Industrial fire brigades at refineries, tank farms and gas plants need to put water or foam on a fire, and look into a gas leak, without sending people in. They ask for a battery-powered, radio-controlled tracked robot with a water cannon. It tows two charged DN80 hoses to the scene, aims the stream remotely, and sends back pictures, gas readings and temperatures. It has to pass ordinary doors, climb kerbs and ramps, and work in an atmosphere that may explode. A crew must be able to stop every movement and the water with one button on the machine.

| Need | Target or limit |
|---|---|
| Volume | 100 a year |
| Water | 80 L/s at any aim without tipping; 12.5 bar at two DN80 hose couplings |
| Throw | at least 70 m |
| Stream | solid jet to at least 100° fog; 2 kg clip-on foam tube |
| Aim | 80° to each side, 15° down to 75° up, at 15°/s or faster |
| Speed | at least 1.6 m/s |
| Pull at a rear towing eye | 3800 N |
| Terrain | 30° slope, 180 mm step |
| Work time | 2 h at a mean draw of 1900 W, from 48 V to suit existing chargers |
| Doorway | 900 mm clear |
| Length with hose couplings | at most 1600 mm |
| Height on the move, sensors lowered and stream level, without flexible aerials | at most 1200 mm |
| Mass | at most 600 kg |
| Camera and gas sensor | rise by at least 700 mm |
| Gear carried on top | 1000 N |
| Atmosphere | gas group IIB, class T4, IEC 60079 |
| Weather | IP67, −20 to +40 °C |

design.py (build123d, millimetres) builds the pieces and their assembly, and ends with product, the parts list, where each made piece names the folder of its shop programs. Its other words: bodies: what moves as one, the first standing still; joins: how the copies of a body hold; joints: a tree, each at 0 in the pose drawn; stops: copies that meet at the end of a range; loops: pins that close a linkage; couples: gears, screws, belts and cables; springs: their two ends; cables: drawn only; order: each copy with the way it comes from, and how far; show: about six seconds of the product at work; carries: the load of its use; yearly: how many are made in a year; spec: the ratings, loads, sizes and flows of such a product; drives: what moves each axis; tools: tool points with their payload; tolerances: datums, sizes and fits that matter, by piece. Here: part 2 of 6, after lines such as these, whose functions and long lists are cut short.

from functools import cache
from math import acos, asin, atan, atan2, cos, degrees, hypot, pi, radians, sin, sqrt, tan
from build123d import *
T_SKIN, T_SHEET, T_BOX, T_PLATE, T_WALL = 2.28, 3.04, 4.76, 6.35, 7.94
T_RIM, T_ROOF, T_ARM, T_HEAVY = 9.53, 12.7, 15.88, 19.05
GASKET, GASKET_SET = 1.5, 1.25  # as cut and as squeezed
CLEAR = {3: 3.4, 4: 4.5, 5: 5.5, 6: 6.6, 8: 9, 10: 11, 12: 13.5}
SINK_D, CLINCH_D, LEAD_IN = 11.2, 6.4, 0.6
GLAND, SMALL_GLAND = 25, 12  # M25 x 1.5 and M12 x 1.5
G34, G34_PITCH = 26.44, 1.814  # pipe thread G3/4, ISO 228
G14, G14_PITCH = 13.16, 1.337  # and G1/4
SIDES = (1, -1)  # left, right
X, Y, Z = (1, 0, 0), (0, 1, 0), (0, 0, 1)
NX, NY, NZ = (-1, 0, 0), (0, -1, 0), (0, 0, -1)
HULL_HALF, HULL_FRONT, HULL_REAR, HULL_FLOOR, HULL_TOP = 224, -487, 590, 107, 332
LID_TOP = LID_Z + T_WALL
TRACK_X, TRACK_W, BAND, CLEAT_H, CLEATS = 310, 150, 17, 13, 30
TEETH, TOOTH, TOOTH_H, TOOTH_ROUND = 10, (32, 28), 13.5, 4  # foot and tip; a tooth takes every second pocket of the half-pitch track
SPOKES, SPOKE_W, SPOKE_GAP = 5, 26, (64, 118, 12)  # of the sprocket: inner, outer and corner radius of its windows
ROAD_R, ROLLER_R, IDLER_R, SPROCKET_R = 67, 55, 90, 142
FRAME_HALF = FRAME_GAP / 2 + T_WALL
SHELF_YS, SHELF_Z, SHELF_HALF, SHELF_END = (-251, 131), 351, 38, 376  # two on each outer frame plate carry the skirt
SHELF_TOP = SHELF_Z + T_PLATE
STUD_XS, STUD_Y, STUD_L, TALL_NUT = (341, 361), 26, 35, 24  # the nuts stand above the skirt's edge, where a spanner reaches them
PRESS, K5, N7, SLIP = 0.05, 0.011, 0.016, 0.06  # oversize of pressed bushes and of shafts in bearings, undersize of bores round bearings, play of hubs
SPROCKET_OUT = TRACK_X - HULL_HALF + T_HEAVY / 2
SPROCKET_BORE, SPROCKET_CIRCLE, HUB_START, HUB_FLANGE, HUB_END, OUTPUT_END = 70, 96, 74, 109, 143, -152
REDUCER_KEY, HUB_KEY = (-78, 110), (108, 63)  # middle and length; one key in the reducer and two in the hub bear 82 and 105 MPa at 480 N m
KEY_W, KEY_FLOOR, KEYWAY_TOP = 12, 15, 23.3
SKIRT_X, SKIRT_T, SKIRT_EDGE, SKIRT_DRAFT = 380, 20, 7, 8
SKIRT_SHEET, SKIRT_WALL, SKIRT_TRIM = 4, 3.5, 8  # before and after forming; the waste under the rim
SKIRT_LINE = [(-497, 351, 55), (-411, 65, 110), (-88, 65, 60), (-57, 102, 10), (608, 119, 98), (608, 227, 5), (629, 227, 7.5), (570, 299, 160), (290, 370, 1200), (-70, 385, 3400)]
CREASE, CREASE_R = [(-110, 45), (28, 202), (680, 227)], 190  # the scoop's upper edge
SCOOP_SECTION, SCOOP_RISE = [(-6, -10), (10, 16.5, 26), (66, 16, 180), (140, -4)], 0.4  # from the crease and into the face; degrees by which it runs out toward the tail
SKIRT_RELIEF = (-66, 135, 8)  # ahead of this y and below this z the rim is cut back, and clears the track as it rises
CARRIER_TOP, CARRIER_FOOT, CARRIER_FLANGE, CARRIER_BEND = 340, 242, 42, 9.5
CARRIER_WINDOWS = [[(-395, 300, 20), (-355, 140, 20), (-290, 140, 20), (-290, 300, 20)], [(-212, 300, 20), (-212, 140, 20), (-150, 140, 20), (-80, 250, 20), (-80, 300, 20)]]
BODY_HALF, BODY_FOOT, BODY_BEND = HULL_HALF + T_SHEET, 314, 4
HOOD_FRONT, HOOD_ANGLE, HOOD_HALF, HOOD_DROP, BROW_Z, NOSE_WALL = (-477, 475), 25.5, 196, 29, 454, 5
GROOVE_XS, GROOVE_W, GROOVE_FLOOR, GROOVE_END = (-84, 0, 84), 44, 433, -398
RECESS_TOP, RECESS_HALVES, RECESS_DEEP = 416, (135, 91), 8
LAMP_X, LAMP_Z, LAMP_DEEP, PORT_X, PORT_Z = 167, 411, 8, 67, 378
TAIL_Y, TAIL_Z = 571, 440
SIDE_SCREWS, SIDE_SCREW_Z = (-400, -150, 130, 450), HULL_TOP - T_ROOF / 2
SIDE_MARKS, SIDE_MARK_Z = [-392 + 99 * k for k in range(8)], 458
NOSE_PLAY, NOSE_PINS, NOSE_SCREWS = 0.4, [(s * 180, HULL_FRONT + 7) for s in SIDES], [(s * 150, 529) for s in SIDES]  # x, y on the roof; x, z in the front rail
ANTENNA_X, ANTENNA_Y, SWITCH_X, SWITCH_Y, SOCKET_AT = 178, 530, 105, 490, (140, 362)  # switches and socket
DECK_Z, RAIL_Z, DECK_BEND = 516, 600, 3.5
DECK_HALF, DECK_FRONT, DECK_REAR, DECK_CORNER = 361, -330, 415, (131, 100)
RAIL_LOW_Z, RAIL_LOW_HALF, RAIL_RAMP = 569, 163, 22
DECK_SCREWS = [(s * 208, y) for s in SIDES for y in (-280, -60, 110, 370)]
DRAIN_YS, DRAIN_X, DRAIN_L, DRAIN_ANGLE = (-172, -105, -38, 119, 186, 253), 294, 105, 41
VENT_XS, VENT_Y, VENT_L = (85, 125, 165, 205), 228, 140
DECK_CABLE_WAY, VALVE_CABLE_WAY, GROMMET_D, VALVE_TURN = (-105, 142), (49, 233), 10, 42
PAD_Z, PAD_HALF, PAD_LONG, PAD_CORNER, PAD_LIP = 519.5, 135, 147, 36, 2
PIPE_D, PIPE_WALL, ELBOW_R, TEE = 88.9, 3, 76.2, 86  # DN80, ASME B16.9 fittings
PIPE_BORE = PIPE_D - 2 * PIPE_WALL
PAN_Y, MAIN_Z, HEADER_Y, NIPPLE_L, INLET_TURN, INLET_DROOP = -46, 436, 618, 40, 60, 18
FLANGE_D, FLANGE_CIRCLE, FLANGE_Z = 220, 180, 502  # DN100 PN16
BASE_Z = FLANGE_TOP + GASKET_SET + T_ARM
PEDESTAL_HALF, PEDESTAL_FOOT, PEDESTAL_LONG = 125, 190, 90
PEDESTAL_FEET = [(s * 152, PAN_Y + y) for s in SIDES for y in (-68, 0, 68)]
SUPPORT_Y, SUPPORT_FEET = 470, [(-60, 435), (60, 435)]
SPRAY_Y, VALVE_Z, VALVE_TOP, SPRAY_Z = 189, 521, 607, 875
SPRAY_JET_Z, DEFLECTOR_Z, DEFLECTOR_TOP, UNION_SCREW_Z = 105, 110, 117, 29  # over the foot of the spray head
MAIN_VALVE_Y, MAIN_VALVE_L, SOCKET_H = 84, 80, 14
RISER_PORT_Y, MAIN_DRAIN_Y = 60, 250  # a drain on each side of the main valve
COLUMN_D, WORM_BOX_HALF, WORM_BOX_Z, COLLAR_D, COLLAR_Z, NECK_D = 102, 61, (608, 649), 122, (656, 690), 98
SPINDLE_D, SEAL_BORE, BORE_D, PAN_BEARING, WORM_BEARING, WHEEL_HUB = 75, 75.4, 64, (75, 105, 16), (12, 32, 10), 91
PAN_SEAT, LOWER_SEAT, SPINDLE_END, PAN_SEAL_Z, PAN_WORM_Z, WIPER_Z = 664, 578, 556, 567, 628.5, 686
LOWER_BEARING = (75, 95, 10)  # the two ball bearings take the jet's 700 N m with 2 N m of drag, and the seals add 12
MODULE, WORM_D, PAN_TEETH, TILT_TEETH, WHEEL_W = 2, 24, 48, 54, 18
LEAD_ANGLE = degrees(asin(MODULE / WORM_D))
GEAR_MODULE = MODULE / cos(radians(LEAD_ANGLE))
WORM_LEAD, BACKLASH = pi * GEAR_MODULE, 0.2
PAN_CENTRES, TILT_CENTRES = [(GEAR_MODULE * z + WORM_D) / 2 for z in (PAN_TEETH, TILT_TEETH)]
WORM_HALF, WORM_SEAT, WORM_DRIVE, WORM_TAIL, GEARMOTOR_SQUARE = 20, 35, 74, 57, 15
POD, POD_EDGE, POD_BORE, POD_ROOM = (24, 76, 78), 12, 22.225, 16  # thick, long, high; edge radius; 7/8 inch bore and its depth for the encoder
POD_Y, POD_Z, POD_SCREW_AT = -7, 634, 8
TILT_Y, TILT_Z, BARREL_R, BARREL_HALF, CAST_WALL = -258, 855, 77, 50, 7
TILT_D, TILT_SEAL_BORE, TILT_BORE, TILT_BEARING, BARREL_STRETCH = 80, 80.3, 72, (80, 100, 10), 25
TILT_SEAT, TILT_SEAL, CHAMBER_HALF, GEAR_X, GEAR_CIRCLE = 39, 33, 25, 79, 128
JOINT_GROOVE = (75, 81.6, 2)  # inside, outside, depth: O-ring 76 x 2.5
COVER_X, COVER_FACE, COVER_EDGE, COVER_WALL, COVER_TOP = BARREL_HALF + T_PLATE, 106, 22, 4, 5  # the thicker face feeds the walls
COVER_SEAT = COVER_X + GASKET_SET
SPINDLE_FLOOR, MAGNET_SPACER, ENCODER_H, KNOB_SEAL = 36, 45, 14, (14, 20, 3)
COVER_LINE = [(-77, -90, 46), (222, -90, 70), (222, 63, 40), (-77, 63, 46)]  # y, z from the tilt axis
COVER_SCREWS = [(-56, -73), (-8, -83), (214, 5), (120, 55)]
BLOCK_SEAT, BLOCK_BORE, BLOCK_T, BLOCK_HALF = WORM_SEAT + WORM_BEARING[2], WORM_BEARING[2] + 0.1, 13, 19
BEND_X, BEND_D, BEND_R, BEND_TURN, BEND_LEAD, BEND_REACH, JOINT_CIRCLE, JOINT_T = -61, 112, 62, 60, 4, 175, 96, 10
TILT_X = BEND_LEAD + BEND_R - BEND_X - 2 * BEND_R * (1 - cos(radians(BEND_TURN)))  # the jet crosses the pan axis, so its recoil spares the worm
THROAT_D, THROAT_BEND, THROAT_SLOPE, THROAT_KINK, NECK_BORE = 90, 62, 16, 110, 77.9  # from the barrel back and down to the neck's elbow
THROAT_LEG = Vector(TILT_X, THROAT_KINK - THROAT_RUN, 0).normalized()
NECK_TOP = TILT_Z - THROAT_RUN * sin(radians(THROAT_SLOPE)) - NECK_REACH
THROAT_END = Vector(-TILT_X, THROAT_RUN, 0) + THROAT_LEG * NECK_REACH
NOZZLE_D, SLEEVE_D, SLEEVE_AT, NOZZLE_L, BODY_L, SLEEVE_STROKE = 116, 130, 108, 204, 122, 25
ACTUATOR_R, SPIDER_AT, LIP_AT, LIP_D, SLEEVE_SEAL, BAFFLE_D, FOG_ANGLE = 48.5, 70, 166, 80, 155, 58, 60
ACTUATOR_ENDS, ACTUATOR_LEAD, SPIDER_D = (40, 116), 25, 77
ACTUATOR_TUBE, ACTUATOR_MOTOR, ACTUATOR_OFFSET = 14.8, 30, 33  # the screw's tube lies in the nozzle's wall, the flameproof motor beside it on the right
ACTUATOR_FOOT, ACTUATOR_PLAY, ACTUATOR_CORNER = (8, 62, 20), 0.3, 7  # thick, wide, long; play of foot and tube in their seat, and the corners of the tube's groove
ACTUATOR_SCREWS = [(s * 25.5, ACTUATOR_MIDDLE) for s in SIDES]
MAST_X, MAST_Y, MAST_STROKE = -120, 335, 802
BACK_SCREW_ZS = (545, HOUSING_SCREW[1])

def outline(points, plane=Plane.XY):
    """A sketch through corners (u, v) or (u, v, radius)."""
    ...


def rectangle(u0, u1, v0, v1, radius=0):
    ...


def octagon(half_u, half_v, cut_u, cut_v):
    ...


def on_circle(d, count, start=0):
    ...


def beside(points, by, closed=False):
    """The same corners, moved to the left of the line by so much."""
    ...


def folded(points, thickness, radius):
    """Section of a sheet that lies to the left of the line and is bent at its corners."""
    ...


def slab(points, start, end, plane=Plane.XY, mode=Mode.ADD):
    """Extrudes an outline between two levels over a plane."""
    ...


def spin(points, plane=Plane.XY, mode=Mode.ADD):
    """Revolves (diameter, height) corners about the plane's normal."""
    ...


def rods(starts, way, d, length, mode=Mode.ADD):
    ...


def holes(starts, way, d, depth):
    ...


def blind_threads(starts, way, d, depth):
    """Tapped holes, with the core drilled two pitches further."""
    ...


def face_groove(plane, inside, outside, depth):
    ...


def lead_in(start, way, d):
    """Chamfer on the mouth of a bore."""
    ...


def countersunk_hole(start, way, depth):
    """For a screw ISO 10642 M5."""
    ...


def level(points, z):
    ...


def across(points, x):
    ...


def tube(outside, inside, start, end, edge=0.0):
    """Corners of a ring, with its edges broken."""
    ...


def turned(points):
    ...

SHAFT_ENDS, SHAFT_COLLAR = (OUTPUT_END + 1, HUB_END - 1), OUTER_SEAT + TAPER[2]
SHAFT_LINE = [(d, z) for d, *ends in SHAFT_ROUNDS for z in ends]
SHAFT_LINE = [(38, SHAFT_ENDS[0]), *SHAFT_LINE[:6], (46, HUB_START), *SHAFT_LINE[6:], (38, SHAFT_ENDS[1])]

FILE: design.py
def make_drive_shaft():
    start, end = SHAFT_ENDS
    with BuildPart() as piece:
        spin([(0, start), *SHAFT_LINE, (0, end)])
        blind_threads([(0, 0, start)], Z, 12, 24)
        blind_threads([(0, 0, end)], NZ, 12, 24)
        for s, (middle, length) in ((1, REDUCER_KEY), (1, HUB_KEY), (-1, HUB_KEY)):  # keyways 12 x 8, DIN 6885
            with BuildSketch(Plane((s * KEY_FLOOR, 0, middle), x_dir=Z, z_dir=(s, 0, 0))):
                SlotOverall(length, KEY_W)
            extrude(amount=6, mode=Mode.SUBTRACT)
    return piece.part


def make_sprocket_hub():
    with BuildPart() as piece:
        spin([(41, HUB_START), (68, HUB_START), (SPROCKET_BORE - 0.1, HUB_START + 1), (SPROCKET_BORE - 0.1, SPROCKET_OUT), (120, SPROCKET_OUT), (120, HUB_FLANGE - 1), (118, HUB_FLANGE),
              (72, HUB_FLANGE), (72, HUB_END - 1), (70, HUB_END), (41, HUB_END), (40, HUB_END - 0.5), (40, HUB_START + 0.5)])
        slab(rectangle(-KEYWAY_TOP, KEYWAY_TOP, -KEY_W / 2, KEY_W / 2), HUB_START, HUB_END, mode=Mode.SUBTRACT)
        holes(level(on_circle(SPROCKET_CIRCLE, 6, 30), HUB_FLANGE), NZ, CLEAR[10], HUB_FLANGE - SPROCKET_OUT)
    return piece.part


def make_sprocket():
    (foot, tip), (inner, outer, corner) = TOOTH, SPOKE_GAP
    root = sqrt(SPROCKET_R ** 2 - (foot / 2) ** 2)
    tooth = outline([(root, -foot / 2), (SPROCKET_R + TOOTH_H, -tip / 2, TOOTH_ROUND), (SPROCKET_R + TOOTH_H, tip / 2, TOOTH_ROUND), (root, foot / 2), (outer, 0)])
    with BuildSketch() as windows:
        Circle(outer)
        Circle(inner, mode=Mode.SUBTRACT)
        with PolarLocations(outer, SPOKES):
            Rectangle(2 * outer - inner, SPOKE_W, mode=Mode.SUBTRACT)
        fillet(windows.vertices(), corner)
    with BuildPart() as piece:
        with BuildSketch() as plate:
            Circle(SPROCKET_R)
            with PolarLocations(0, TEETH):
                add(tooth)
            fillet([v for v in plate.vertices() if abs(hypot(v.X, v.Y) - SPROCKET_R) < 0.01], 1.5)
            add(windows.sketch, mode=Mode.SUBTRACT)
        extrude(amount=-T_HEAVY)
        holes([(0, 0, 0)], NZ, SPROCKET_BORE, T_HEAVY)
        holes(level(on_circle(SPROCKET_CIRCLE, 6, 30), 0), NZ, 10, T_HEAVY)
    return piece.part


def make_end_washer():
    return turned(tube(52, CLEAR[12], 0, T_PLATE))


# ---- Skirts: formed shells, bonded to carriers that slide under the nuts on the frames' shelves

def scoop(wall):
    start, corner, end = [Vector(SKIRT_T, *p) for p in CREASE]
    along = (corner - start).normalized()
    section = [(*p[:2], *[r + wall for r in q[2:]]) for p, q in zip(beside(SCOOP_SECTION, wall), SCOOP_SECTION)]
    with BuildPart() as piece:
        with BuildLine() as crease:
            FilletPolyline(start, corner, end, radius=CREASE_R)
        sweep(outline(section + [(section[-1][0], section[0][1])], Plane(start, x_dir=along.cross(Vector(X)), z_dir=along)), crease.line)
    return piece.part.rotate(Axis((SKIRT_T, 0, 0), Z), -SCOOP_RISE)


@cache
def skirt_form(wall=0):
    """The left skirt as a solid, before it is trimmed; with a wall, the room behind it."""
    draft = radians(SKIRT_DRAFT)

    def wall_edges():
        return [edge for face in form.faces() if abs(face.normal_at().X - sin(draft)) < 0.01 for edge in face.edges()]

    with BuildPart() as form:
        with BuildSketch(Plane.YZ.offset(-SKIRT_TRIM)):
            add(outline(SKIRT_LINE))
            offset(amount=(SKIRT_T + SKIRT_TRIM) * tan(draft) - wall / cos(draft))
        extrude(amount=SKIRT_T + SKIRT_TRIM - wall, taper=SKIRT_DRAFT)
        add(scoop(wall), mode=Mode.SUBTRACT)
        edges = wall_edges()
        fillet([e for e in form.faces().filter_by(Plane.YZ).sort_by(Axis.X)[-1].edges() if e not in edges], SKIRT_EDGE + 1 - wall)  # the crease
        edges = wall_edges()
        fillet([e for e in edges if edges.count(e) == 1 and e.center().X > 1 - SKIRT_TRIM], SKIRT_EDGE - wall)
    return form.part


def make_left_skirt():
    y, z, deep = SKIRT_RELIEF
    with BuildPart() as piece:
        add(skirt_form())
        add(skirt_form(SKIRT_WALL), mode=Mode.SUBTRACT)
        split(bisect_by=Plane.YZ, keep=Keep.TOP)
        slab(rectangle(2 * HULL_FRONT, y, 0, z), 0, deep, Plane.YZ, Mode.SUBTRACT)
    return piece.part


def make_right_skirt():
    with BuildPart() as piece:
        add(mirror(make_left_skirt(), Plane.YZ, mode=Mode.PRIVATE))
    return piece.part


CARRIER_FACE, LUG_TOP = SKIRT_T - SKIRT_WALL, SHELF_TOP + T_PLATE


def make_left_carrier():
    """Two forked lugs lie on the shelves, both unpainted there to earth the skirt; the flange stiffens the arm that carries the skirt's tail."""
    root, flange, lug_end = CARRIER_FOOT + CARRIER_BEND + T_PLATE, (-20, 540), STUD_XS[0] - 9 - SKIRT_X
    with BuildPart() as piece:
        slab([(-455, CARRIER_TOP, 35), (-385, 95, 50), (-130, 95, 40), (flange[0] - 10, root, 10), (flange[1] + 10, root, 4), (flange[1] + 10, 285, 15), (340, CARRIER_TOP, 200)],
             CARRIER_FACE - T_PLATE, CARRIER_FACE, Plane.YZ)
        for window in CARRIER_WINDOWS:
            slab(window, CARRIER_FACE - T_PLATE, CARRIER_FACE, Plane.YZ, Mode.SUBTRACT)
        slab(folded([(CARRIER_FACE - CARRIER_FLANGE, CARRIER_FOOT), (CARRIER_FACE, CARRIER_FOOT), (CARRIER_FACE, root + 1)], T_PLATE, CARRIER_BEND), -flange[1], -flange[0], Plane.XZ)
        for y in SHELF_YS:
            slab(folded([(CARRIER_FACE, CARRIER_TOP - 1), (CARRIER_FACE, LUG_TOP), (lug_end, LUG_TOP)], T_PLATE, CARRIER_BEND), -y - SHELF_HALF, -y + SHELF_HALF, Plane.XZ)
            with BuildSketch(Plane.XY.offset(SHELF_TOP)):
                with Locations(*[(lug_end, y + s * STUD_Y) for s in SIDES]):
                    SlotCenterToCenter(2 * (STUD_XS[1] - SKIRT_X - lug_end), CLEAR[8])
            extrude(amount=T_PLATE, mode=Mode.SUBTRACT)
    return piece.part


def make_right_carrier():
    with BuildPart() as piece:
        add(mirror(make_left_carrier(), Plane.YZ, mode=Mode.PRIVATE))
    return piece.part


def make_skirt_shelf():
    with BuildPart() as piece:
        slab([(TRACK_X + FRAME_HALF, -SHELF_HALF), (SHELF_END, -SHELF_HALF, 6), (SHELF_END, SHELF_HALF, 6), (TRACK_X + FRAME_HALF, SHELF_HALF)], 0, T_PLATE)
    return piece.part


# ---- Orange body and deck

HOOD_SLOPE = tan(radians(HOOD_ANGLE))
NOSE_END = DECK_FRONT
TAIL_SLOPE = atan2(DECK_Z - TAIL_Z, TAIL_Y - DECK_REAR)
TAIL_NORMAL = (0, sin(TAIL_SLOPE), cos(TAIL_SLOPE))


def hood(y):
    return HOOD_FRONT[1] + (y - HOOD_FRONT[0]) * HOOD_SLOPE


def on_tail(x, y):
    return (x, y, TAIL_Z + (TAIL_Y - y) * tan(TAIL_SLOPE))


@cache
def nose_form(wall=0):
    """The nose as a solid; with a wall, the room behind it."""
    low, end, wide = HULL_TOP - wall, NOSE_END + wall, HULL_HALF - NOSE_PLAY + wall
    brow = beside([(HULL_FRONT, low), (HULL_FRONT, BROW_Z), HOOD_FRONT, (end + 20, hood(end + 20))], -wall)
    groove = beside([(HULL_FRONT - 10, GROOVE_FLOOR), (HULL_FRONT + 14, GROOVE_FLOOR), (HULL_FRONT + 24, 462), (GROOVE_END, hood(GROOVE_END))], -wall)
    fall, start = HOOD_DROP / (BODY_HALF - HOOD_HALF), HULL_FRONT - 10
    edge = hood(start) - wall * sqrt(1 + HOOD_SLOPE ** 2 + fall ** 2)
    rim = [(-RECESS_HALVES[0], HULL_TOP), (-RECESS_HALVES[1], RECESS_TOP), (RECESS_HALVES[1], RECESS_TOP), (RECESS_HALVES[0], HULL_TOP)]
    rim = [(rim[0][0] - 11, HULL_TOP - 21), *rim[1:3], (rim[3][0] + 11, HULL_TOP - 21)]
    with BuildPart() as form:
        slab(brow + [(end + 20, low)], -wide, wide, Plane.YZ)
        slab(rectangle(end, end + 40, low - 10, RAIL_Z), -wide, wide, Plane.YZ, Mode.SUBTRACT)
        for s in SIDES:  # the bevels along the hood
            bevel = [(s * (HOOD_HALF - 20), edge + 20 * fall), (s * (HOOD_HALF + 50), edge - 50 * fall), (s * (HOOD_HALF + 50), edge + 20 * fall)]
            extrude(outline(bevel, Plane.XZ.offset(-start)), 220, dir=(0, 1, HOOD_SLOPE), mode=Mode.SUBTRACT)
        for x in GROOVE_XS:
            slab(groove + [(groove[-1][0], groove[-1][1] + 20), (groove[0][0], groove[-1][1] + 20)], x - GROOVE_W / 2 - wall, x + GROOVE_W / 2 + wall, Plane.YZ, Mode.SUBTRACT)
        loft([outline(beside(rim, wall / 2 - inset), Plane.XZ.offset(-HULL_FRONT - deep - wall)) for inset, deep in ((-1, -1), (RECESS_DEEP, RECESS_DEEP))], ruled=True, mode=Mode.SUBTRACT)
        for s in SIDES:  # the wells of the headlamps
            spin([(0, wall - 1), (76 + 1.2 * wall, wall - 1), (58 + 1.2 * wall, LAMP_DEEP + wall), (0, LAMP_DEEP + wall)], Plane((s * LAMP_X, HULL_FRONT, LAMP_Z), z_dir=Y), Mode.SUBTRACT)
    return form.part


LAMPS = [(s * LAMP_X, HULL_FRONT + LAMP_DEEP, LAMP_Z) for s in SIDES]
PORTS = [(x, HULL_FRONT + RECESS_DEEP, PORT_Z) for x in (-PORT_X, 0, PORT_X)]


def nose_casting():
    with BuildPart() as bosses:
        rods([(x, NOSE_END, z) for x, z in NOSE_SCREWS], NY, 16, 50)
        for x, y in NOSE_PINS:
            slab(rectangle(x - 7, x + 7, HULL_FRONT + 2, y + 6), HULL_TOP, HULL_TOP + 14)
        add(nose_form(), mode=Mode.INTERSECT)
    with BuildPart() as casting:
        add(nose_form())
        add(nose_form(NOSE_WALL), mode=Mode.SUBTRACT)
        add(bosses.part)
    return casting.part


def make_nose():
    """Two screws out, and it lifts off its pins: the way to the lamps, the control box and the battery."""
    with BuildPart() as piece:
        add(nose_casting())
        holes(LAMPS + PORTS[:2], Y, 24, NOSE_WALL)  # M24 x 1.5
        holes(PORTS[2:], Y, 16, NOSE_WALL)  # M16 x 1.5
        holes(level(NOSE_PINS, HULL_TOP), Z, 5.8, 9)
        blind_threads([(x, NOSE_END, z) for x, z in NOSE_SCREWS], NY, 6, 11)
    return piece.part


def make_left_side():
    top = DECK_Z - T_SHEET - BODY_BEND
    ledge = (DECK_FRONT + 12, DECK_REAR - 22)
    shoulder = HOOD_DROP - 1
    with BuildPart() as piece:
        slab([(HULL_FRONT, HULL_TOP), (HULL_FRONT + 40, HULL_TOP), (HULL_FRONT + 58, BODY_FOOT), (TAIL_Y, BODY_FOOT), (TAIL_Y, TAIL_Z), (DECK_REAR, DECK_Z), (ledge[1] + 4, DECK_Z),
              (ledge[1] + 4, top - 3), (ledge[1], top - 3), (ledge[1], top), (ledge[0], top), (ledge[0], top - 3), (ledge[0] - 4, top - 3), (ledge[0] - 4, DECK_Z),
              (HOOD_FRONT[0] + (DECK_Z + shoulder - HOOD_FRONT[1]) / HOOD_SLOPE, DECK_Z), (HULL_FRONT, hood(HULL_FRONT) - shoulder)], HULL_HALF, BODY_HALF, Plane.YZ)
        slab(folded([(BODY_HALF, top - 1), (BODY_HALF, DECK_Z), (BODY_HALF - 32, DECK_Z)], T_SHEET, BODY_BEND), -ledge[1], -ledge[0], Plane.XZ)
        for y in SIDE_MARKS:
            slab([(y - 20, SIDE_MARK_Z - 36, 2), (y + 20, SIDE_MARK_Z - 36, 2), (y, SIDE_MARK_Z + 2, 2)], HULL_HALF, BODY_HALF, Plane.YZ, Mode.SUBTRACT)
        holes([(HULL_HALF, y, SIDE_SCREW_Z) for y in SIDE_SCREWS], X, CLEAR[6], T_SHEET)
        holes(level([p for p in DECK_SCREWS if p[0] > 0], DECK_Z), NZ, CLINCH_D, T_SHEET)
    return piece.part


def make_right_side():
    with BuildPart() as piece:
        add(mirror(make_left_side(), Plane.YZ, mode=Mode.PRIVATE))
    return piece.part


def make_tail():
    slope = Plane(on_tail(0, TAIL_Y), x_dir=X, z_dir=TAIL_NORMAL)
    with BuildPart() as piece:
        slab(folded([(TAIL_Y, HULL_TOP), (TAIL_Y, TAIL_Z), on_tail(0, DECK_REAR + 1)[1:]], T_SHEET, BODY_BEND), -HULL_HALF, HULL_HALF, Plane.YZ)
        slab(rectangle(-48, 48, -108, 20, 20), -125, 10, slope, Mode.SUBTRACT)  # the water main leaves here
        slab(rectangle(-48, 48, TAIL_Y - 10, TAIL_Y + 1), HULL_TOP, TAIL_Z, mode=Mode.SUBTRACT)
        holes([on_tail(s * ANTENNA_X, ANTENNA_Y) for s in SIDES], -slope.z_dir, 16.5, T_SHEET)
        holes([on_tail(s * SWITCH_X, SWITCH_Y) for s in SIDES], -slope.z_dir, 22.5, T_SHEET)
        holes([(SOCKET_AT[0], TAIL_Y, SOCKET_AT[1])], NY, 22.5, T_SHEET)
    return piece.part


def rail_hole(u, top, half, high):
    return [(u - half, top - high, 2), (u + half, top - high, 2), (u + half, top - 0.72 * high, 4), (u, top + 2, 2.5), (u - half, top - 0.72 * high, 4)]


def deck_rail(a, b, cuts, low):
    """The rail that is folded up from the floor's edge a to b."""
    way, half, reach = (b - a).normalized(), (b - a).length / 2, DECK_BEND + T_SHEET
    wall = Plane((a + b) / 2, x_dir=way, z_dir=way.cross(Vector(Z)))
    dip = [(RAIL_LOW_HALF + RAIL_RAMP, RAIL_Z), (RAIL_LOW_HALF, RAIL_LOW_Z), (-RAIL_LOW_HALF, RAIL_LOW_Z), (-RAIL_LOW_HALF - RAIL_RAMP, RAIL_Z)] * low
    with BuildPart() as rail:
        slab(folded([(-1, DECK_Z), (reach, DECK_Z), (reach, DECK_Z + reach + 4)], T_SHEET, DECK_BEND), 0.8 - half, half - 0.8, Plane((a + b) / 2, x_dir=wall.z_dir, z_dir=-way))
        slab([(-half - 1, DECK_Z + reach + 3), (half + 1, DECK_Z + reach + 3), (half + 1, RAIL_Z), *dip, (-half - 1, RAIL_Z)], DECK_BEND, reach, wall)
        for cut in cuts:
            slab(cut, DECK_BEND, reach, wall, Mode.SUBTRACT)
    return rail.part


def make_deck():
    middle = (DECK_FRONT + DECK_REAR) / 2
    floor = beside([(u, v + middle) for u, v in octagon(DECK_HALF, (DECK_REAR - DECK_FRONT) / 2, *DECK_CORNER)], DECK_BEND + T_SHEET, True)
    long_side = [rail_hole(89.5 * (k - 2.5), 588, 17, 36) for k in range(6)]
    corner = [rail_hole(s * 33, 588, 22, 36) for s in SIDES]
    back = [rail_hole(24 - 49 * k, 592, 12, 23) for k in range(5)]
    rails = [deck_rail(Vector(floor[k]), Vector(floor[(k + 1) % 8]), cuts, k == 0) for k, cuts in enumerate(([], corner, long_side, corner, back, corner, long_side, corner))]
    with BuildPart() as piece:
        with BuildSketch(Plane.XY.offset(DECK_Z)):
            add(outline(floor))
            for s in SIDES:
                with Locations(*[(s * DRAIN_X, y) for y in DRAIN_YS]):
                    SlotOverall(DRAIN_L, 12, rotation=-s * DRAIN_ANGLE, mode=Mode.SUBTRACT)
            with Locations(*[(x, VENT_Y) for x in VENT_XS]):
                SlotOverall(VENT_L, 12, rotation=90, mode=Mode.SUBTRACT)
            with Locations((MAST_X, MAST_Y + 8)):
                RectangleRounded(98, 112, 5, mode=Mode.SUBTRACT)
            for places, d in (([(0, PAN_Y)], FLANGE_D + 6), ([(0, SPRAY_Y)], 30), ([DECK_CABLE_WAY], 32), ([VALVE_CABLE_WAY], GROMMET_D), (DECK_SCREWS, CLEAR[5])):
                with Locations(*places):
                    Circle(d / 2, mode=Mode.SUBTRACT)
        extrude(amount=T_SHEET)
        add(rails)
        holes([(MAST_X, DECK_REAR, z) for z in BACK_SCREW_ZS], NY, CLEAR[5], T_SHEET)
        holes([(x, DECK_FRONT, z) for x, z in NOSE_SCREWS], Y, CLEAR[6], T_SHEET)
    return piece.part


def make_monitor_pad():
    top = octagon(PAD_HALF, PAD_LONG, PAD_CORNER, PAD_CORNER)
    foot = beside(top, PAD_LIP - T_HEAVY, True)
    with BuildPart() as piece:
        slab(foot, 0, PAD_LIP)
        loft([outline(foot, Plane.XY.offset(PAD_LIP)), outline(top, Plane.XY.offset(T_HEAVY))], ruled=True)
        holes([(0, 0, 0)], Z, FLANGE_D + 2, BASE_Z - PAD_Z)
        holes([(0, 0, 0)], Z, COLUMN_D + 1, T_HEAVY)
        holes(level(on_circle(FLANGE_CIRCLE, 8), 0), Z, CLEAR[12], T_HEAVY)
    return piece.part


# ---- Waterway under the deck

def make_pedestal():
    line = [(PEDESTAL_FOOT, HULL_TOP + T_RIM), (PEDESTAL_HALF, HULL_TOP + T_RIM), (PEDESTAL_HALF, FLANGE_Z)]
    with BuildPart() as piece:
        slab(folded(line + [(-x, z) for x, z in line[::-1]], T_RIM, 18), -PEDESTAL_LONG, PEDESTAL_LONG, Plane.XZ)
        holes([(0, 0, FLANGE_Z)], NZ, 110, T_RIM)
        holes([(x, y - PAN_Y, HULL_TOP) for x, y in PEDESTAL_FEET], Z, CLEAR[8], T_RIM)
    return piece.part


def make_riser_flange():
    socket = MAIN_Z + ELBOW_R - FLANGE_Z
    with BuildPart() as piece:
        spin([(94, 0), (FLANGE_D, 0), (FLANGE_D, T_ARM), (80, T_ARM), (80, socket), (94, socket)])
        holes(level(on_circle(FLANGE_CIRCLE, 8), T_ARM), NZ, 12, T_ARM)
    return piece.part


def make_flange_gasket():
    with BuildPart() as piece:
        spin(tube(FLANGE_D, 82, 0, GASKET))
        holes(level(on_circle(FLANGE_CIRCLE, 8), 0), Z, CLEAR[12], GASKET)
    return piece.part


RISER_START, MAIN_START, MAIN_END = PAN_Y + ELBOW_R, MAIN_VALVE_Y + MAIN_VALVE_L, HEADER_Y - TEE


def make_water_main():
    with BuildPart() as piece:
        spin(tube(PIPE_D, PIPE_BORE, 0, MAIN_END - MAIN_START))
        holes([(PIPE_D / 2, 0, SPRAY_Y - MAIN_START)], NX, 20.5, 10)
        holes([(-PIPE_D / 2, 0, MAIN_DRAIN_Y - MAIN_START)], X, 16.5, 10)
    return piece.part


def make_riser_pipe():
    with BuildPart() as piece:
        spin(tube(PIPE_D, PIPE_BORE, 0, MAIN_VALVE_Y - RISER_START))
        for out in (Vector(NX), Vector(Y)):  # drain and pressure transmitter
            holes([out * (PIPE_D / 2) + Vector(0, 0, RISER_PORT_Y - RISER_START)], -out, 16.5, 10)
    return piece.part


def make_pipe_socket():  # female G1/4
    return turned([(G14, -3), (16.2, -3), (16.2, 0), (22, 0), (22, SOCKET_H - 0.5), (21, SOCKET_H), (G14, SOCKET_H)])


def make_inlet_nipple():
    return turned(tube(PIPE_D, PIPE_BORE, 0, NIPPLE_L))


def make_pipe_support():
    with BuildPart() as piece:
        slab(folded([(-52, 0), (0, 0), (0, MAIN_Z - LID_TOP - 20)], T_BOX, 6), -74, 74, Plane.YZ)
        holes([(0, 0, MAIN_Z - LID_TOP)], NY, PIPE_D + 0.1, T_BOX)
        holes([(x, y - SUPPORT_Y, 0) for x, y in SUPPORT_FEET], Z, CLEAR[8], T_BOX)
    return piece.part


def make_inlet_spigot():  # male M90 x 2 for the DN80 coupling
    return turned([(PIPE_BORE, 0), (PIPE_D, 0), (PIPE_D, 5), (96, 9), (96, 16), (86, 16), (86, 20), (90, 20), (90, 38.5), (87, 40), (76, 40), (76, 6)])


STUB_Z = MAIN_Z + PIPE_D / 2

def make_spray_stub():
    end = VALVE_Z + 14 - STUB_Z
    return turned([(15, -4), (20, -4), (20, 0), (G34, 0), (G34, end - 1.5), (G34 - 3, end), (15, end)])


def make_spray_tube():
    end = SPRAY_Z - VALVE_TOP + 28
    return turned([(16, 0), (G34 - 3, 0), (G34, 1.5), (G34, 18), (27, 19), (27, end - 19), (G34, end - 18), (G34, end - 1.5), (G34 - 3, end), (16, end)])


def make_spray_head():
    with BuildPart() as piece:
        spin([(G34, 0), (36, 0), (54, 14), (54, 24), (52, 24), (52, 26), (54, 26), (54, 32), (52, 32), (52, 34), (54, 34), (54, 50), (44, 56), (44, 66), (60, 66), (60, SPRAY_JET_Z - 4),
              (40, SPRAY_JET_Z - 4), (40, DEFLECTOR_Z), (14, DEFLECTOR_Z), (14, DEFLECTOR_Z + 2), (16, DEFLECTOR_Z + 2), (16, DEFLECTOR_TOP - 0.5), (15, DEFLECTOR_TOP), (0, DEFLECTOR_TOP),
              (0, SPRAY_JET_Z + 2), (20, SPRAY_JET_Z + 2), (20, 20), (G34, 20)])
        for x, y in on_circle(40, 8, 22.5):  # eight jets, 150 L/min
            holes([(x, y, SPRAY_JET_Z)], (-x, -y, 0), 3, 11)
        for x, y in on_circle(54, 4, 45):
            holes([(x, y, UNION_SCREW_Z)], (-x, -y, 0), 4, 7)
    return piece.part


def make_spray_deflector():  # female M16 x 1
    """The jets strike its cone and leave as one sheet, 31 degrees down: an umbrella of water over deck and tracks."""
    return turned([(16, DEFLECTOR_Z), (44, DEFLECTOR_Z), (71, SPRAY_JET_Z - 3.2), (72, SPRAY_JET_Z - 3.2), (72, DEFLECTOR_TOP - 1), (70, DEFLECTOR_TOP), (16, DEFLECTOR_TOP)])


# ---- Monitor: pan joint

def make_monitor_flange():  # DN100 PN16 circle, threaded M100 x 2
    with BuildPart() as piece:
        spin([(101, 0), (FLANGE_D, 0), (FLANGE_D, T_ARM), (100, T_ARM), (100, 3.5), (101, 3.5)])
        holes(level(on_circle(FLANGE_CIRCLE, 8), 0), Z, CLEAR[12], T_ARM)
    return piece.part


PAN_SEAT_TOP = PAN_SEAT + PAN_BEARING[2]
BASE_OUTSIDE = [(97, BASE_Z - 15), (100, BASE_Z - 13.5), (100, BASE_Z - 4), (96.6, BASE_Z - 4), (96.6, BASE_Z), (COLUMN_D, BASE_Z), (COLUMN_D, WORM_BOX_Z[0], 3),
                (115, WORM_BOX_Z[0]), (115, COLLAR_Z[0] - 3), (COLLAR_D, COLLAR_Z[0]), (COLLAR_D, COLLAR_Z[1])]
BASE_BORE = [(110, COLLAR_Z[1]), (110, PAN_SEAT_TOP - 1), (106, PAN_SEAT_TOP - 1), (PAN_BEARING[1], PAN_SEAT_TOP - 1.5), (PAN_BEARING[1], PAN_SEAT), (102, PAN_SEAT), (102, WORM_BOX_Z[0] + 6),
             (95.4, WORM_BOX_Z[0] + 3), (95.4, LOWER_SEAT + 11), (LOWER_BEARING[1] - N7, LOWER_SEAT + 10), (LOWER_BEARING[1] - N7, LOWER_SEAT), (88, LOWER_SEAT), (88, LOWER_SEAT - 1),
             (77, LOWER_SEAT - 1), (SEAL_BORE, LOWER_SEAT - 3), (SEAL_BORE, BASE_Z - 14), (77, BASE_Z - 15)]


def worm_box():
    with BuildPart() as box:
        slab(rectangle(-WORM_BOX_HALF, WORM_BOX_HALF, -58, PAN_CENTRES + 21, 5), *WORM_BOX_Z)
        fillet(box.edges().filter_by(Plane.XY), 2.5)
    return box.part


def make_monitor_base():
    with BuildPart() as piece:
        spin([(0, BASE_Z - 15), *BASE_OUTSIDE, (0, COLLAR_Z[1])])
        add(worm_box())
        spin([(0, COLLAR_Z[1]), *BASE_BORE, (0, BASE_Z - 15)], mode=Mode.SUBTRACT)
        holes([(-WORM_BOX_HALF, PAN_CENTRES, PAN_WORM_Z)], X, WORM_BEARING[1] - N7, 2 * WORM_BOX_HALF)
        for s in SIDES:
            lead_in((s * WORM_BOX_HALF, PAN_CENTRES, PAN_WORM_Z), (-s, 0, 0), WORM_BEARING[1])
        blind_threads([(-WORM_BOX_HALF, PAN_CENTRES + u, PAN_WORM_Z + u) for u in (-GEARMOTOR_SQUARE, GEARMOTOR_SQUARE)], X, 4, 9)
        holes([(WORM_BOX_HALF - POD_SCREW_AT, PAN_CENTRES + 21, PAN_WORM_Z)], NY, 5, 6)  # set screws of the pod
        holes([(WORM_BOX_HALF - POD_SCREW_AT, PAN_CENTRES, WORM_BOX_Z[0])], Z, 5, 6)
    return piece.part


def make_pan_lock_ring():  # M110 x 1.5
    top = COLLAR_Z[1] + 2
    with BuildPart() as piece:
        spin([(92, PAN_SEAT_TOP), (108, PAN_SEAT_TOP), (110, PAN_SEAT_TOP + 1), (110, top - 1), (108, top), (86, top), (84.6, top - 1.5), (84.6, PAN_SEAT_TOP + 2), (92, PAN_SEAT_TOP + 2)])
        holes(level(on_circle(103.5, 2), top), NZ, 3, 4)  # for a pin spanner
    return piece.part


def groove(d, root, z, width):
    return [(d, z - width / 2), (root, z - width / 2), (root, z + width / 2), (d, z + width / 2)]


PAN_RING_Z = PAN_WORM_Z - WHEEL_W / 2  # the circlip under the wheel takes the water's 4.4 kN of lift


PAN_SCREW_Z, TILT_SCREW_X, PAN_SCREW_ANGLE, TILT_SCREW_ANGLE = PAN_WORM_Z + 22, GEAR_X - 16.5, 240, 90


def make_pan_spindle():
    with BuildPart() as piece:
        spin([(BORE_D + 5, SPINDLE_END), (72, SPINDLE_END), (SPINDLE_D, SPINDLE_END + 3), *groove(SPINDLE_D, 70.4, PAN_SEAL_Z, 4), *groove(SPINDLE_D, 72, PAN_RING_Z - 2.65 / 2, 2.65),
              (SPINDLE_D, PAN_SEAT - 1), (SPINDLE_D + K5, PAN_SEAT), (SPINDLE_D + K5, PAN_SEAT_TOP), (84, PAN_SEAT_TOP), *groove(84, 80.2, WIPER_Z, 3.3), (84, COLLAR_Z[1] + 3),
              (NECK_D, COLLAR_Z[1] + 3), (NECK_D, NECK_TOP - 8), (THROAT_D, NECK_TOP - 4), (THROAT_D, NECK_TOP), (THROAT_D - 2 * CAST_WALL, NECK_TOP), (BORE_D, NECK_TOP - 40), (BORE_D, SPINDLE_END + 7)])
        for x, y in on_circle(SPINDLE_D, 3, PAN_SCREW_ANGLE)[:2]:  # seats of the set screws
            holes([(x, y, PAN_SCREW_Z)], (-x, -y, 0), 8.2, 2)
    return piece.part


def tooth_outline(teeth):
    pitch_r = GEAR_MODULE * teeth / 2
    pressure = atan(tan(radians(20)) / cos(radians(LEAD_ANGLE)))
    base_r, root_r, tip_r = pitch_r * cos(pressure), pitch_r - 1.25 * MODULE, pitch_r + MODULE

    def flank(r, side, k):
        roll = acos(min(base_r / r, 1))
        angle = 2 * pi * k / teeth + side * ((pi / 2 - BACKLASH / GEAR_MODULE) / teeth + tan(pressure) - pressure - tan(roll) + roll)
        return (r * cos(angle), r * sin(angle))

    with BuildSketch() as sketch:
        with BuildLine():
            for k in range(teeth):
                ThreePointArc(*[flank(r, -1, k) for r in (root_r, pitch_r - 0.5, tip_r)])
                Line(flank(tip_r, -1, k), flank(tip_r, 1, k))
                ThreePointArc(*[flank(r, 1, k) for r in (tip_r, pitch_r - 0.5, root_r)])
                Line(flank(root_r, 1, k), flank(root_r, -1, k + 1))
        make_face()
    return sketch.sketch


def wheel_hub_line(hub_end, ring):
    return [(SPINDLE_D + 1, -WHEEL_W / 2), (WHEEL_HUB, -WHEEL_W / 2), (WHEEL_HUB, hub_end - 2), (ring, hub_end - 2), (ring, hub_end), (SPINDLE_D + 1, hub_end),
            (SPINDLE_D + SLIP, hub_end - 0.5), (SPINDLE_D + SLIP, 0.5 - WHEEL_W / 2)]


PAN_HUB, TILT_HUB = (PAN_SEAT - PAN_WORM_Z, 84), (GEAR_X - TILT_SEAT - TILT_BEARING[2], 86)


def worm_wheel(teeth, hub, screw):  # hobbed straight across without a throat, then lapped in on its worm and sealed in with grease
    twist = degrees(WHEEL_W * tan(radians(LEAD_ANGLE)) / (GEAR_MODULE * teeth / 2))
    face = Location((0, 0, -WHEEL_W / 2), -twist / 2) * tooth_outline(teeth).face()
    with BuildPart() as piece:
        add(Solid.extrude_linear_with_rotation(face, (0, 0, 0), (0, 0, WHEEL_W), twist))
        holes([(0, 0, -WHEEL_W / 2)], Z, 84, WHEEL_W)
        spin(wheel_hub_line(*hub))
        for x, y in on_circle(WHEEL_HUB, 3, PAN_SCREW_ANGLE - 90)[:2]:
            holes([(x, y, screw)], (-x, -y, 0), 8, 9)
    return piece.part


def make_pan_wheel():
    return worm_wheel(PAN_TEETH, PAN_HUB, PAN_SCREW_Z - PAN_WORM_Z)


def make_tilt_wheel():
    return worm_wheel(TILT_TEETH, TILT_HUB, GEAR_X - TILT_SCREW_X)


WORM_TIP, WORM_ROOT = WORM_D + 2 * MODULE, WORM_D - 2.5 * MODULE
WORM_JOURNAL = WORM_BEARING[0] + 0.008  # k5
WORM_GAP = WORM_LEAD / 2 - 2.5 * MODULE * tan(radians(20))  # at the root
WORM_LINE = [(0, -WORM_DRIVE), (9, -WORM_DRIVE), (9.97, 0.5 - WORM_DRIVE), (9.97, -BLOCK_SEAT - 1), (11, -BLOCK_SEAT - 1), (WORM_JOURNAL, -BLOCK_SEAT - 0.5), (WORM_JOURNAL, -WORM_SEAT), (17, -WORM_SEAT),
             (17, -WORM_HALF), (WORM_TIP, -WORM_HALF), (WORM_TIP, WORM_HALF), (17, WORM_HALF), (17, WORM_SEAT), (WORM_JOURNAL, WORM_SEAT), (WORM_JOURNAL, BLOCK_SEAT + 0.5), (11, BLOCK_SEAT + 1),
             (9.97, BLOCK_SEAT + 1), (9.97, WORM_TAIL - 0.5), (9, WORM_TAIL), (0, WORM_TAIL)]
WORM_FLAT, WORM_FLATS = 4, [(-WORM_DRIVE, -BLOCK_SEAT - 3), (BLOCK_SEAT + 3, WORM_TAIL)]


def make_worm():
    out = WORM_TIP / 2 + 0.5
    wide = WORM_GAP / 2 + (out - WORM_ROOT / 2) * tan(radians(20))
    gap = outline([(WORM_ROOT / 2, -WORM_GAP / 2), (out, -wide), (out, wide), (WORM_ROOT / 2, WORM_GAP / 2)], Plane.XZ)
    with BuildPart() as one_turn:
        sweep(gap, Wire([Edge.make_helix(WORM_LEAD, WORM_LEAD, WORM_D / 2)]), is_frenet=True)
    with BuildPart() as piece:
        spin(WORM_LINE, Plane.XY.rotated((0, 0, 37)))
        for k in range(-4, 4):
            with Locations((0, 0, k * WORM_LEAD)):
                add(one_turn.part, mode=Mode.SUBTRACT, clean=False)
        for start, end in WORM_FLATS:
            slab(rectangle(WORM_FLAT, 6, -6, 6), start, end, mode=Mode.SUBTRACT)
        blind_threads([(0, 0, WORM_TAIL)], NZ, 4, 9)
    return piece.part


def make_worm_spacer():
    return turned(tube(31.9, 26, 0, WORM_BOX_HALF - BLOCK_SEAT - 0.2, 0.5))  # 0.2 of end play


POD_AXIS = (PAN_Y + PAN_CENTRES - POD_Y, PAN_WORM_Z - POD_Z)


def make_encoder_pod():
    spigot = WORM_BOX_HALF - BLOCK_SEAT
    with BuildPart() as piece:
        slab(rectangle(-POD[1] / 2, POD[1] / 2, -POD[2] / 2, POD[2] / 2, 15), 0, POD[0])
        fillet(piece.faces().sort_by(Axis.Z)[-1].edges(), POD_EDGE)
        rods([(*POD_AXIS, 0)], NZ, 31.9, spigot)
        spin([(0, -spigot), (POD_BORE, -spigot), (POD_BORE, POD_ROOM), (0, POD_ROOM + POD_BORE / 2 / tan(radians(70)))], Plane((*POD_AXIS, 0)), Mode.SUBTRACT)
        for way in (Vector(NX), Vector(Y)):  # seats of the set screws, which take the worm's thrust
            holes([Vector(*POD_AXIS, -POD_SCREW_AT) - way * 16], way, 5.2, 3)
        holes([(POD[1] / 2, POD_AXIS[1], 7)], NX, 6, 9)  # cable way
    return piece.part


# ---- Monitor: tilt joint

def pipe_along(path, d):
    with BuildPart() as pipe:
        with BuildSketch(Plane(path @ 0, z_dir=path % 0)):
            Circle(d / 2)
        sweep(path=path)
    return pipe.part


def throat_path(past, short):
    """From the neck's elbow to the tilt axis, about which the turret is drawn."""
    with BuildLine() as path:
        FilletPolyline(THROAT_END - THROAT_LEG * past, (0, THROAT_KINK, 0), (0, short, 0), radius=THROAT_BEND)
    return path.wire()


def gear_screws(turn=0):
    return [(GEAR_CIRCLE / 2 * cos(radians(a + turn)), GEAR_CIRCLE / 2 * sin(radians(a + turn))) for a in (55, 125, 180, 235, 290)]


BARREL_ROUNDS, GEAR_SCREWS = (5, 1), gear_screws()


def barrel(radius, half, rounds):
    """Round the tilt axis, and drawn out toward the throat."""
    with BuildPart() as drum:
        with BuildSketch(Plane.YZ):
            with Locations((BARREL_STRETCH / 2, 0)):
                SlotCenterToCenter(BARREL_STRETCH, 2 * radius)
        extrude(amount=half, both=True)
        for end, r in zip((0, -1), rounds):
            fillet(drum.faces().sort_by(Axis.X)[end].edges(), r)
    return drum.part


def turret_form():
    with BuildPart() as form:
        add(barrel(BARREL_R, BARREL_HALF, BARREL_ROUNDS))
        add(pipe_along(throat_path(0, 30), THROAT_D))
    return form.part


def turret_room(bore, past=0):
    """The chamber round the spindle's windows; the lips that carry the seals are cast with a lead-in."""
    wall, mouth = CHAMBER_HALF + 7, TILT_SEAL_BORE + 3
    lip = [(112, wall + 1), (mouth + 6, CHAMBER_HALF), (mouth, CHAMBER_HALF), (mouth - 2 * 4, wall + 1)]
    with BuildPart() as room:
        add(barrel(BARREL_R - CAST_WALL - 1, wall, (8, 8)))
        add(pipe_along(throat_path(past, 70), THROAT_D - 2 * CAST_WALL))
        for s in SIDES:
            spin(lip, Plane((0, 0, 0), x_dir=NY, z_dir=(s, 0, 0)), Mode.SUBTRACT)
        rods([(-BARREL_HALF - 2, 0, 0)], X, bore, 2 * BARREL_HALF + 4)
    return room.part


def make_turret():
    with BuildPart() as piece:
        add(turret_form())
        add(turret_room(TILT_SEAL_BORE, 1), mode=Mode.SUBTRACT)
        for s in SIDES:  # seats of two bearings 6816
            holes([(s * BARREL_HALF, 0, 0)], (-s, 0, 0), TILT_BEARING[1] - N7, BARREL_HALF - TILT_SEAT)
            holes([(s * TILT_SEAT, 0, 0)], (-s, 0, 0), 91, 1)
            lead_in((s * (TILT_SEAT - 1), 0, 0), (-s, 0, 0), TILT_SEAL_BORE)
            lead_in((s * BARREL_HALF, 0, 0), (-s, 0, 0), TILT_BEARING[1])
        blind_threads(across(gear_screws(THROAT_SLOPE), BARREL_HALF), NX, 5, 11)
    return piece.part


def joint_screw_holes(face, way):
    for start in level(on_circle(JOINT_CIRCLE, 8, 22.5), face):
        countersunk_hole(start, way, JOINT_T)


WINDOW, WINDOW_R = (48, 60), 10  # along and across the tilt spindle


def make_tilt_spindle():
    ring, end, seat = TILT_SEAT + TILT_BEARING[2], GEAR_X + WHEEL_W / 2, TILT_D + K5
    with BuildPart() as piece:
        spin([(TILT_BORE, BEND_X), (BEND_D, BEND_X), (BEND_D, BEND_X + JOINT_T), (83.2, BEND_X + JOINT_T), (83.2, -ring), (seat, -ring), (seat, -TILT_SEAT), (TILT_D, 1 - TILT_SEAT),
              *groove(TILT_D, 76.1, -TILT_SEAL, 3.3), *groove(TILT_D, 76.1, TILT_SEAL, 3.3), (TILT_D, TILT_SEAT - 1), (seat, TILT_SEAT), (seat, ring - 1.5), (TILT_D - 1.5, ring - 0.5), (SPINDLE_D, ring - 0.5),
              (SPINDLE_D, end - 2), (73, end), (58, end), (58, SPINDLE_FLOOR), (0, SPINDLE_FLOOR), (0, CHAMBER_HALF), (TILT_BORE, CHAMBER_HALF)])
        joint_screw_holes(BEND_X + JOINT_T, NZ)
        blind_threads([(0, 0, SPINDLE_FLOOR)], NZ, 4, 7)
        slab(rectangle(-WINDOW[1] / 2, WINDOW[1] / 2, -WINDOW[0] / 2, WINDOW[0] / 2, WINDOW_R), -TILT_D, TILT_D, Plane.YZ, Mode.SUBTRACT)
        for x, y in on_circle(SPINDLE_D, 3, TILT_SCREW_ANGLE)[:2]:
            holes([(x, y, TILT_SCREW_X)], (-x, -y, 0), 8.2, 2)
    return piece.part


def bend_path():
    """Out to the right from the tilt spindle, round and back, then forward."""
    with BuildLine() as path:
        lead = Line((BEND_X, 0), (BEND_X - BEND_LEAD, 0))
        out = JernArc(lead @ 1, lead % 1, BEND_R, 90 + BEND_TURN)
        back = JernArc(out @ 1, out % 1, BEND_R, -BEND_TURN)
        Line(back @ 1, (-TILT_X, -BEND_REACH))
    return path.wire()


BEND_ENDS = [Plane((BEND_X, 0, 0), x_dir=Y, z_dir=X), Plane((-TILT_X, -BEND_REACH, 0), x_dir=X, z_dir=NY)]
BEND_BOSS = 14


def bend_room(past, bore=TILT_BORE):
    with BuildPart() as room:
        add(pipe_along(bend_path(), BEND_D - 2 * CAST_WALL))
        for end in BEND_ENDS:
            rods([end.origin + end.z_dir], -end.z_dir, BEND_D + 20, BEND_BOSS + 1, Mode.SUBTRACT)
            rods([end.origin + end.z_dir * past], -end.z_dir, bore, past + BEND_BOSS + 3)
    return room.part


def make_outlet_bend():
    with BuildPart() as piece:
        add(pipe_along(bend_path(), BEND_D))
        add(bend_room(1), mode=Mode.SUBTRACT)
        for end in BEND_ENDS:
            blind_threads([end.from_local_coords(p) for p in on_circle(JOINT_CIRCLE, 8, 22.5)], -end.z_dir, 5, 9)
            face_groove(end.reverse(), *JOINT_GROOVE)
    return piece.part


BLOCK_SCREWS = [(TILT_CENTRES + y, s * (WORM_SEAT + BLOCK_T / 2)) for s in SIDES for y in (-13, 13)]
GEAR_CABLE_WAY, ENCODER_CABLE_WAY = (196, -22), (190, 8)


def make_gear_plate():
    with BuildPart() as piece:
        slab(COVER_LINE, 0, T_PLATE)
        holes([(0, 0, 0)], Z, WHEEL_HUB + 2, T_PLATE)
        holes(level([GEAR_CABLE_WAY, ENCODER_CABLE_WAY], 0), Z, SMALL_GLAND, T_PLATE)
        holes(level(GEAR_SCREWS, 0), Z, CLEAR[5], T_PLATE)
        holes(level(COVER_SCREWS, 0), Z, CLEAR[4], T_PLATE)
        for start in level(BLOCK_SCREWS, 0):
            countersunk_hole(start, Z, T_PLATE)
    return piece.part


def make_worm_block():
    foot = COVER_X - GEAR_X
    with BuildPart() as piece:
        slab([(foot, -BLOCK_HALF), (BLOCK_HALF, -BLOCK_HALF, 4), (BLOCK_HALF, BLOCK_HALF, 4), (foot, BLOCK_HALF)], 0, BLOCK_T)
        holes([(0, 0, 0)], Z, WORM_BEARING[1] - N7, BLOCK_BORE)
        lead_in((0, 0, 0), Z, WORM_BEARING[1])
        holes([(0, 0, 0)], Z, 24, BLOCK_T)
        holes([(GEARMOTOR_SQUARE, s * GEARMOTOR_SQUARE, BLOCK_T) for s in SIDES], NZ, 4, BLOCK_T)
        blind_threads([(foot, y, BLOCK_T / 2) for y in (-13, 13)], X, 5, 7)
    return piece.part


@cache
def cover_form(wall=0, top=0):
    with BuildPart() as form:
        slab(beside(COVER_LINE, wall, True), -wall, COVER_FACE - COVER_SEAT - top)
        fillet(form.faces().sort_by(Axis.Z)[-1].edges(), COVER_EDGE - wall)
    return form.part


def cover_casting():
    inside = COVER_FACE - COVER_SEAT - COVER_TOP
    with BuildPart() as casting:
        add(cover_form())
        add(cover_form(COVER_WALL, COVER_TOP), mode=Mode.SUBTRACT)
        rods(level(COVER_SCREWS, 0), Z, 11, COVER_FACE - COVER_SEAT - 7)
        spin(tube(30, POD_BORE, inside - 6, inside))  # seat of the encoder
        add(cover_form(), mode=Mode.INTERSECT)
    return casting.part


def make_tilt_cover():
    with BuildPart() as piece:
        add(cover_casting())
        blind_threads(level(COVER_SCREWS, 0), Z, 4, 11)
        holes([(TILT_CENTRES, COVER_LINE[-1][1], GEAR_X - COVER_SEAT)], NY, KNOB_SEAL[1], 8)
    return piece.part


def make_cover_gasket():
    with BuildPart() as piece:
        slab(COVER_LINE, 0, GASKET)
        slab(beside(COVER_LINE, COVER_WALL + 1, True), 0, GASKET, mode=Mode.SUBTRACT)
        rods(level(COVER_SCREWS, 0), Z, 11, GASKET)
        holes(level(COVER_SCREWS, 0), Z, CLEAR[4], GASKET)
    return piece.part


# ---- Nozzle, along its own z from the rear face of the body

def fog_rise(inside, outside):
    """Height of the fog's cone between two diameters."""
    return (outside - inside) / 2 / tan(radians(FOG_ANGLE))


def make_outlet_spigot():  # male M80 x 2, with an O-ring in its undercut
    end = SPIDER_AT - T_ROOF - 0.1
    with BuildPart() as piece:
        spin([(TILT_BORE, -JOINT_T), (BEND_D, -JOINT_T), (BEND_D, 0), (76.6, 0), (76.6, 3.3), (80, 3.3), (80, 20.4), (SPIDER_D - 0.2, 22), (SPIDER_D - 0.2, end), (TILT_BORE, end)])
        joint_screw_holes(0, NZ)
    return piece.part


ACTUATOR_BED = ACTUATOR_TUBE / 2 + ACTUATOR_PLAY
ACTUATOR_SEAT = rectangle(-NOZZLE_D / 2, NOZZLE_D / 2, ACTUATOR_ENDS[0] - ACTUATOR_PLAY, ACTUATOR_ENDS[0] + ACTUATOR_FOOT[2] + ACTUATOR_PLAY)
ACTUATOR_GROOVE = rectangle(-ACTUATOR_BED, ACTUATOR_BED, ACTUATOR_ENDS[0] - ACTUATOR_BED, BODY_L + ACTUATOR_BED, ACTUATOR_CORNER)


def make_nozzle_body():
    lip = LIP_AT - fog_rise(BAFFLE_D + 4, LIP_D - 1)
    with BuildPart() as piece:
        spin([(81.6, 0), (NOZZLE_D - 2, 0), (NOZZLE_D, 1), (NOZZLE_D, BODY_L - 1), (NOZZLE_D - 2, BODY_L), (LIP_D, BODY_L), *groove(LIP_D, 75.4, SLEEVE_SEAL, 4), (LIP_D, LIP_AT - 1), (LIP_D - 1, LIP_AT),
              (BAFFLE_D + 4, lip), (BAFFLE_D + 2, lip - 5), (BAFFLE_D + 2, 115), (TILT_BORE, 85), (TILT_BORE, SPIDER_AT), (SPIDER_D, SPIDER_AT), (SPIDER_D, 27), (80, 27), (80, 4.5), (80.6, 4.5), (80.6, 0.8)])
        slab(ACTUATOR_SEAT, -NOZZLE_D, -ACTUATOR_R, Plane.YZ, Mode.SUBTRACT)  # for the actuator's foot, in the plane of its thrust
        slab(ACTUATOR_GROOVE, -NOZZLE_D, ACTUATOR_BED - ACTUATOR_R, Plane.YZ, Mode.SUBTRACT)  # for its tube
        blind_threads(across(ACTUATOR_SCREWS, -ACTUATOR_R), X, 4, 10)
    return piece.part


SLEEVE_FLOOR = BODY_L + SLEEVE_STROKE + 1
SLEEVE_PIN, ROD_END = SLEEVE_FLOOR + 6, SLEEVE_FLOOR + 12


def make_nozzle_sleeve():
    """Forward, its bore turns the sheet of water into a solid jet; drawn back, its cone lines up with the lip for 120 degrees of fog."""
    bore = LIP_D + 0.2
    with BuildPart() as piece:
        spin([(NOZZLE_D + 2, SLEEVE_AT), (SLEEVE_D - 8, SLEEVE_AT), (SLEEVE_D - 6, SLEEVE_AT + 1), (SLEEVE_D, NOZZLE_L - 1), (SLEEVE_D - 2, NOZZLE_L), (SLEEVE_D - 6, NOZZLE_L), (bore, LIP_AT + SLEEVE_STROKE),
              (bore, SLEEVE_FLOOR + 2), (bore + 1.6, SLEEVE_FLOOR), (NOZZLE_D + 0.3, SLEEVE_FLOOR), (NOZZLE_D + 0.3, SLEEVE_AT + 1)])
        holes([(-ACTUATOR_R, 0, SLEEVE_FLOOR)], Z, 8.2, ROD_END - SLEEVE_FLOOR)  # takes the actuator's rod
        holes([(-SLEEVE_D / 2, 0, SLEEVE_PIN)], X, 4, SLEEVE_D / 2 - ACTUATOR_R)  # for the screw through the rod's eye
    return piece.part


def make_spider():
    with BuildPart() as piece:
        with BuildSketch():
            Circle(10)
            with PolarLocations(20, 3):
                Rectangle(40, 6.5)
            Circle(SPIDER_D / 2 - 0.25, mode=Mode.INTERSECT)
        extrude(amount=-T_ROOF)
        holes([(0, 0, 0)], NZ, 10.2, T_ROOF)
    return piece.part


BAFFLE_RIM = LIP_AT + 9
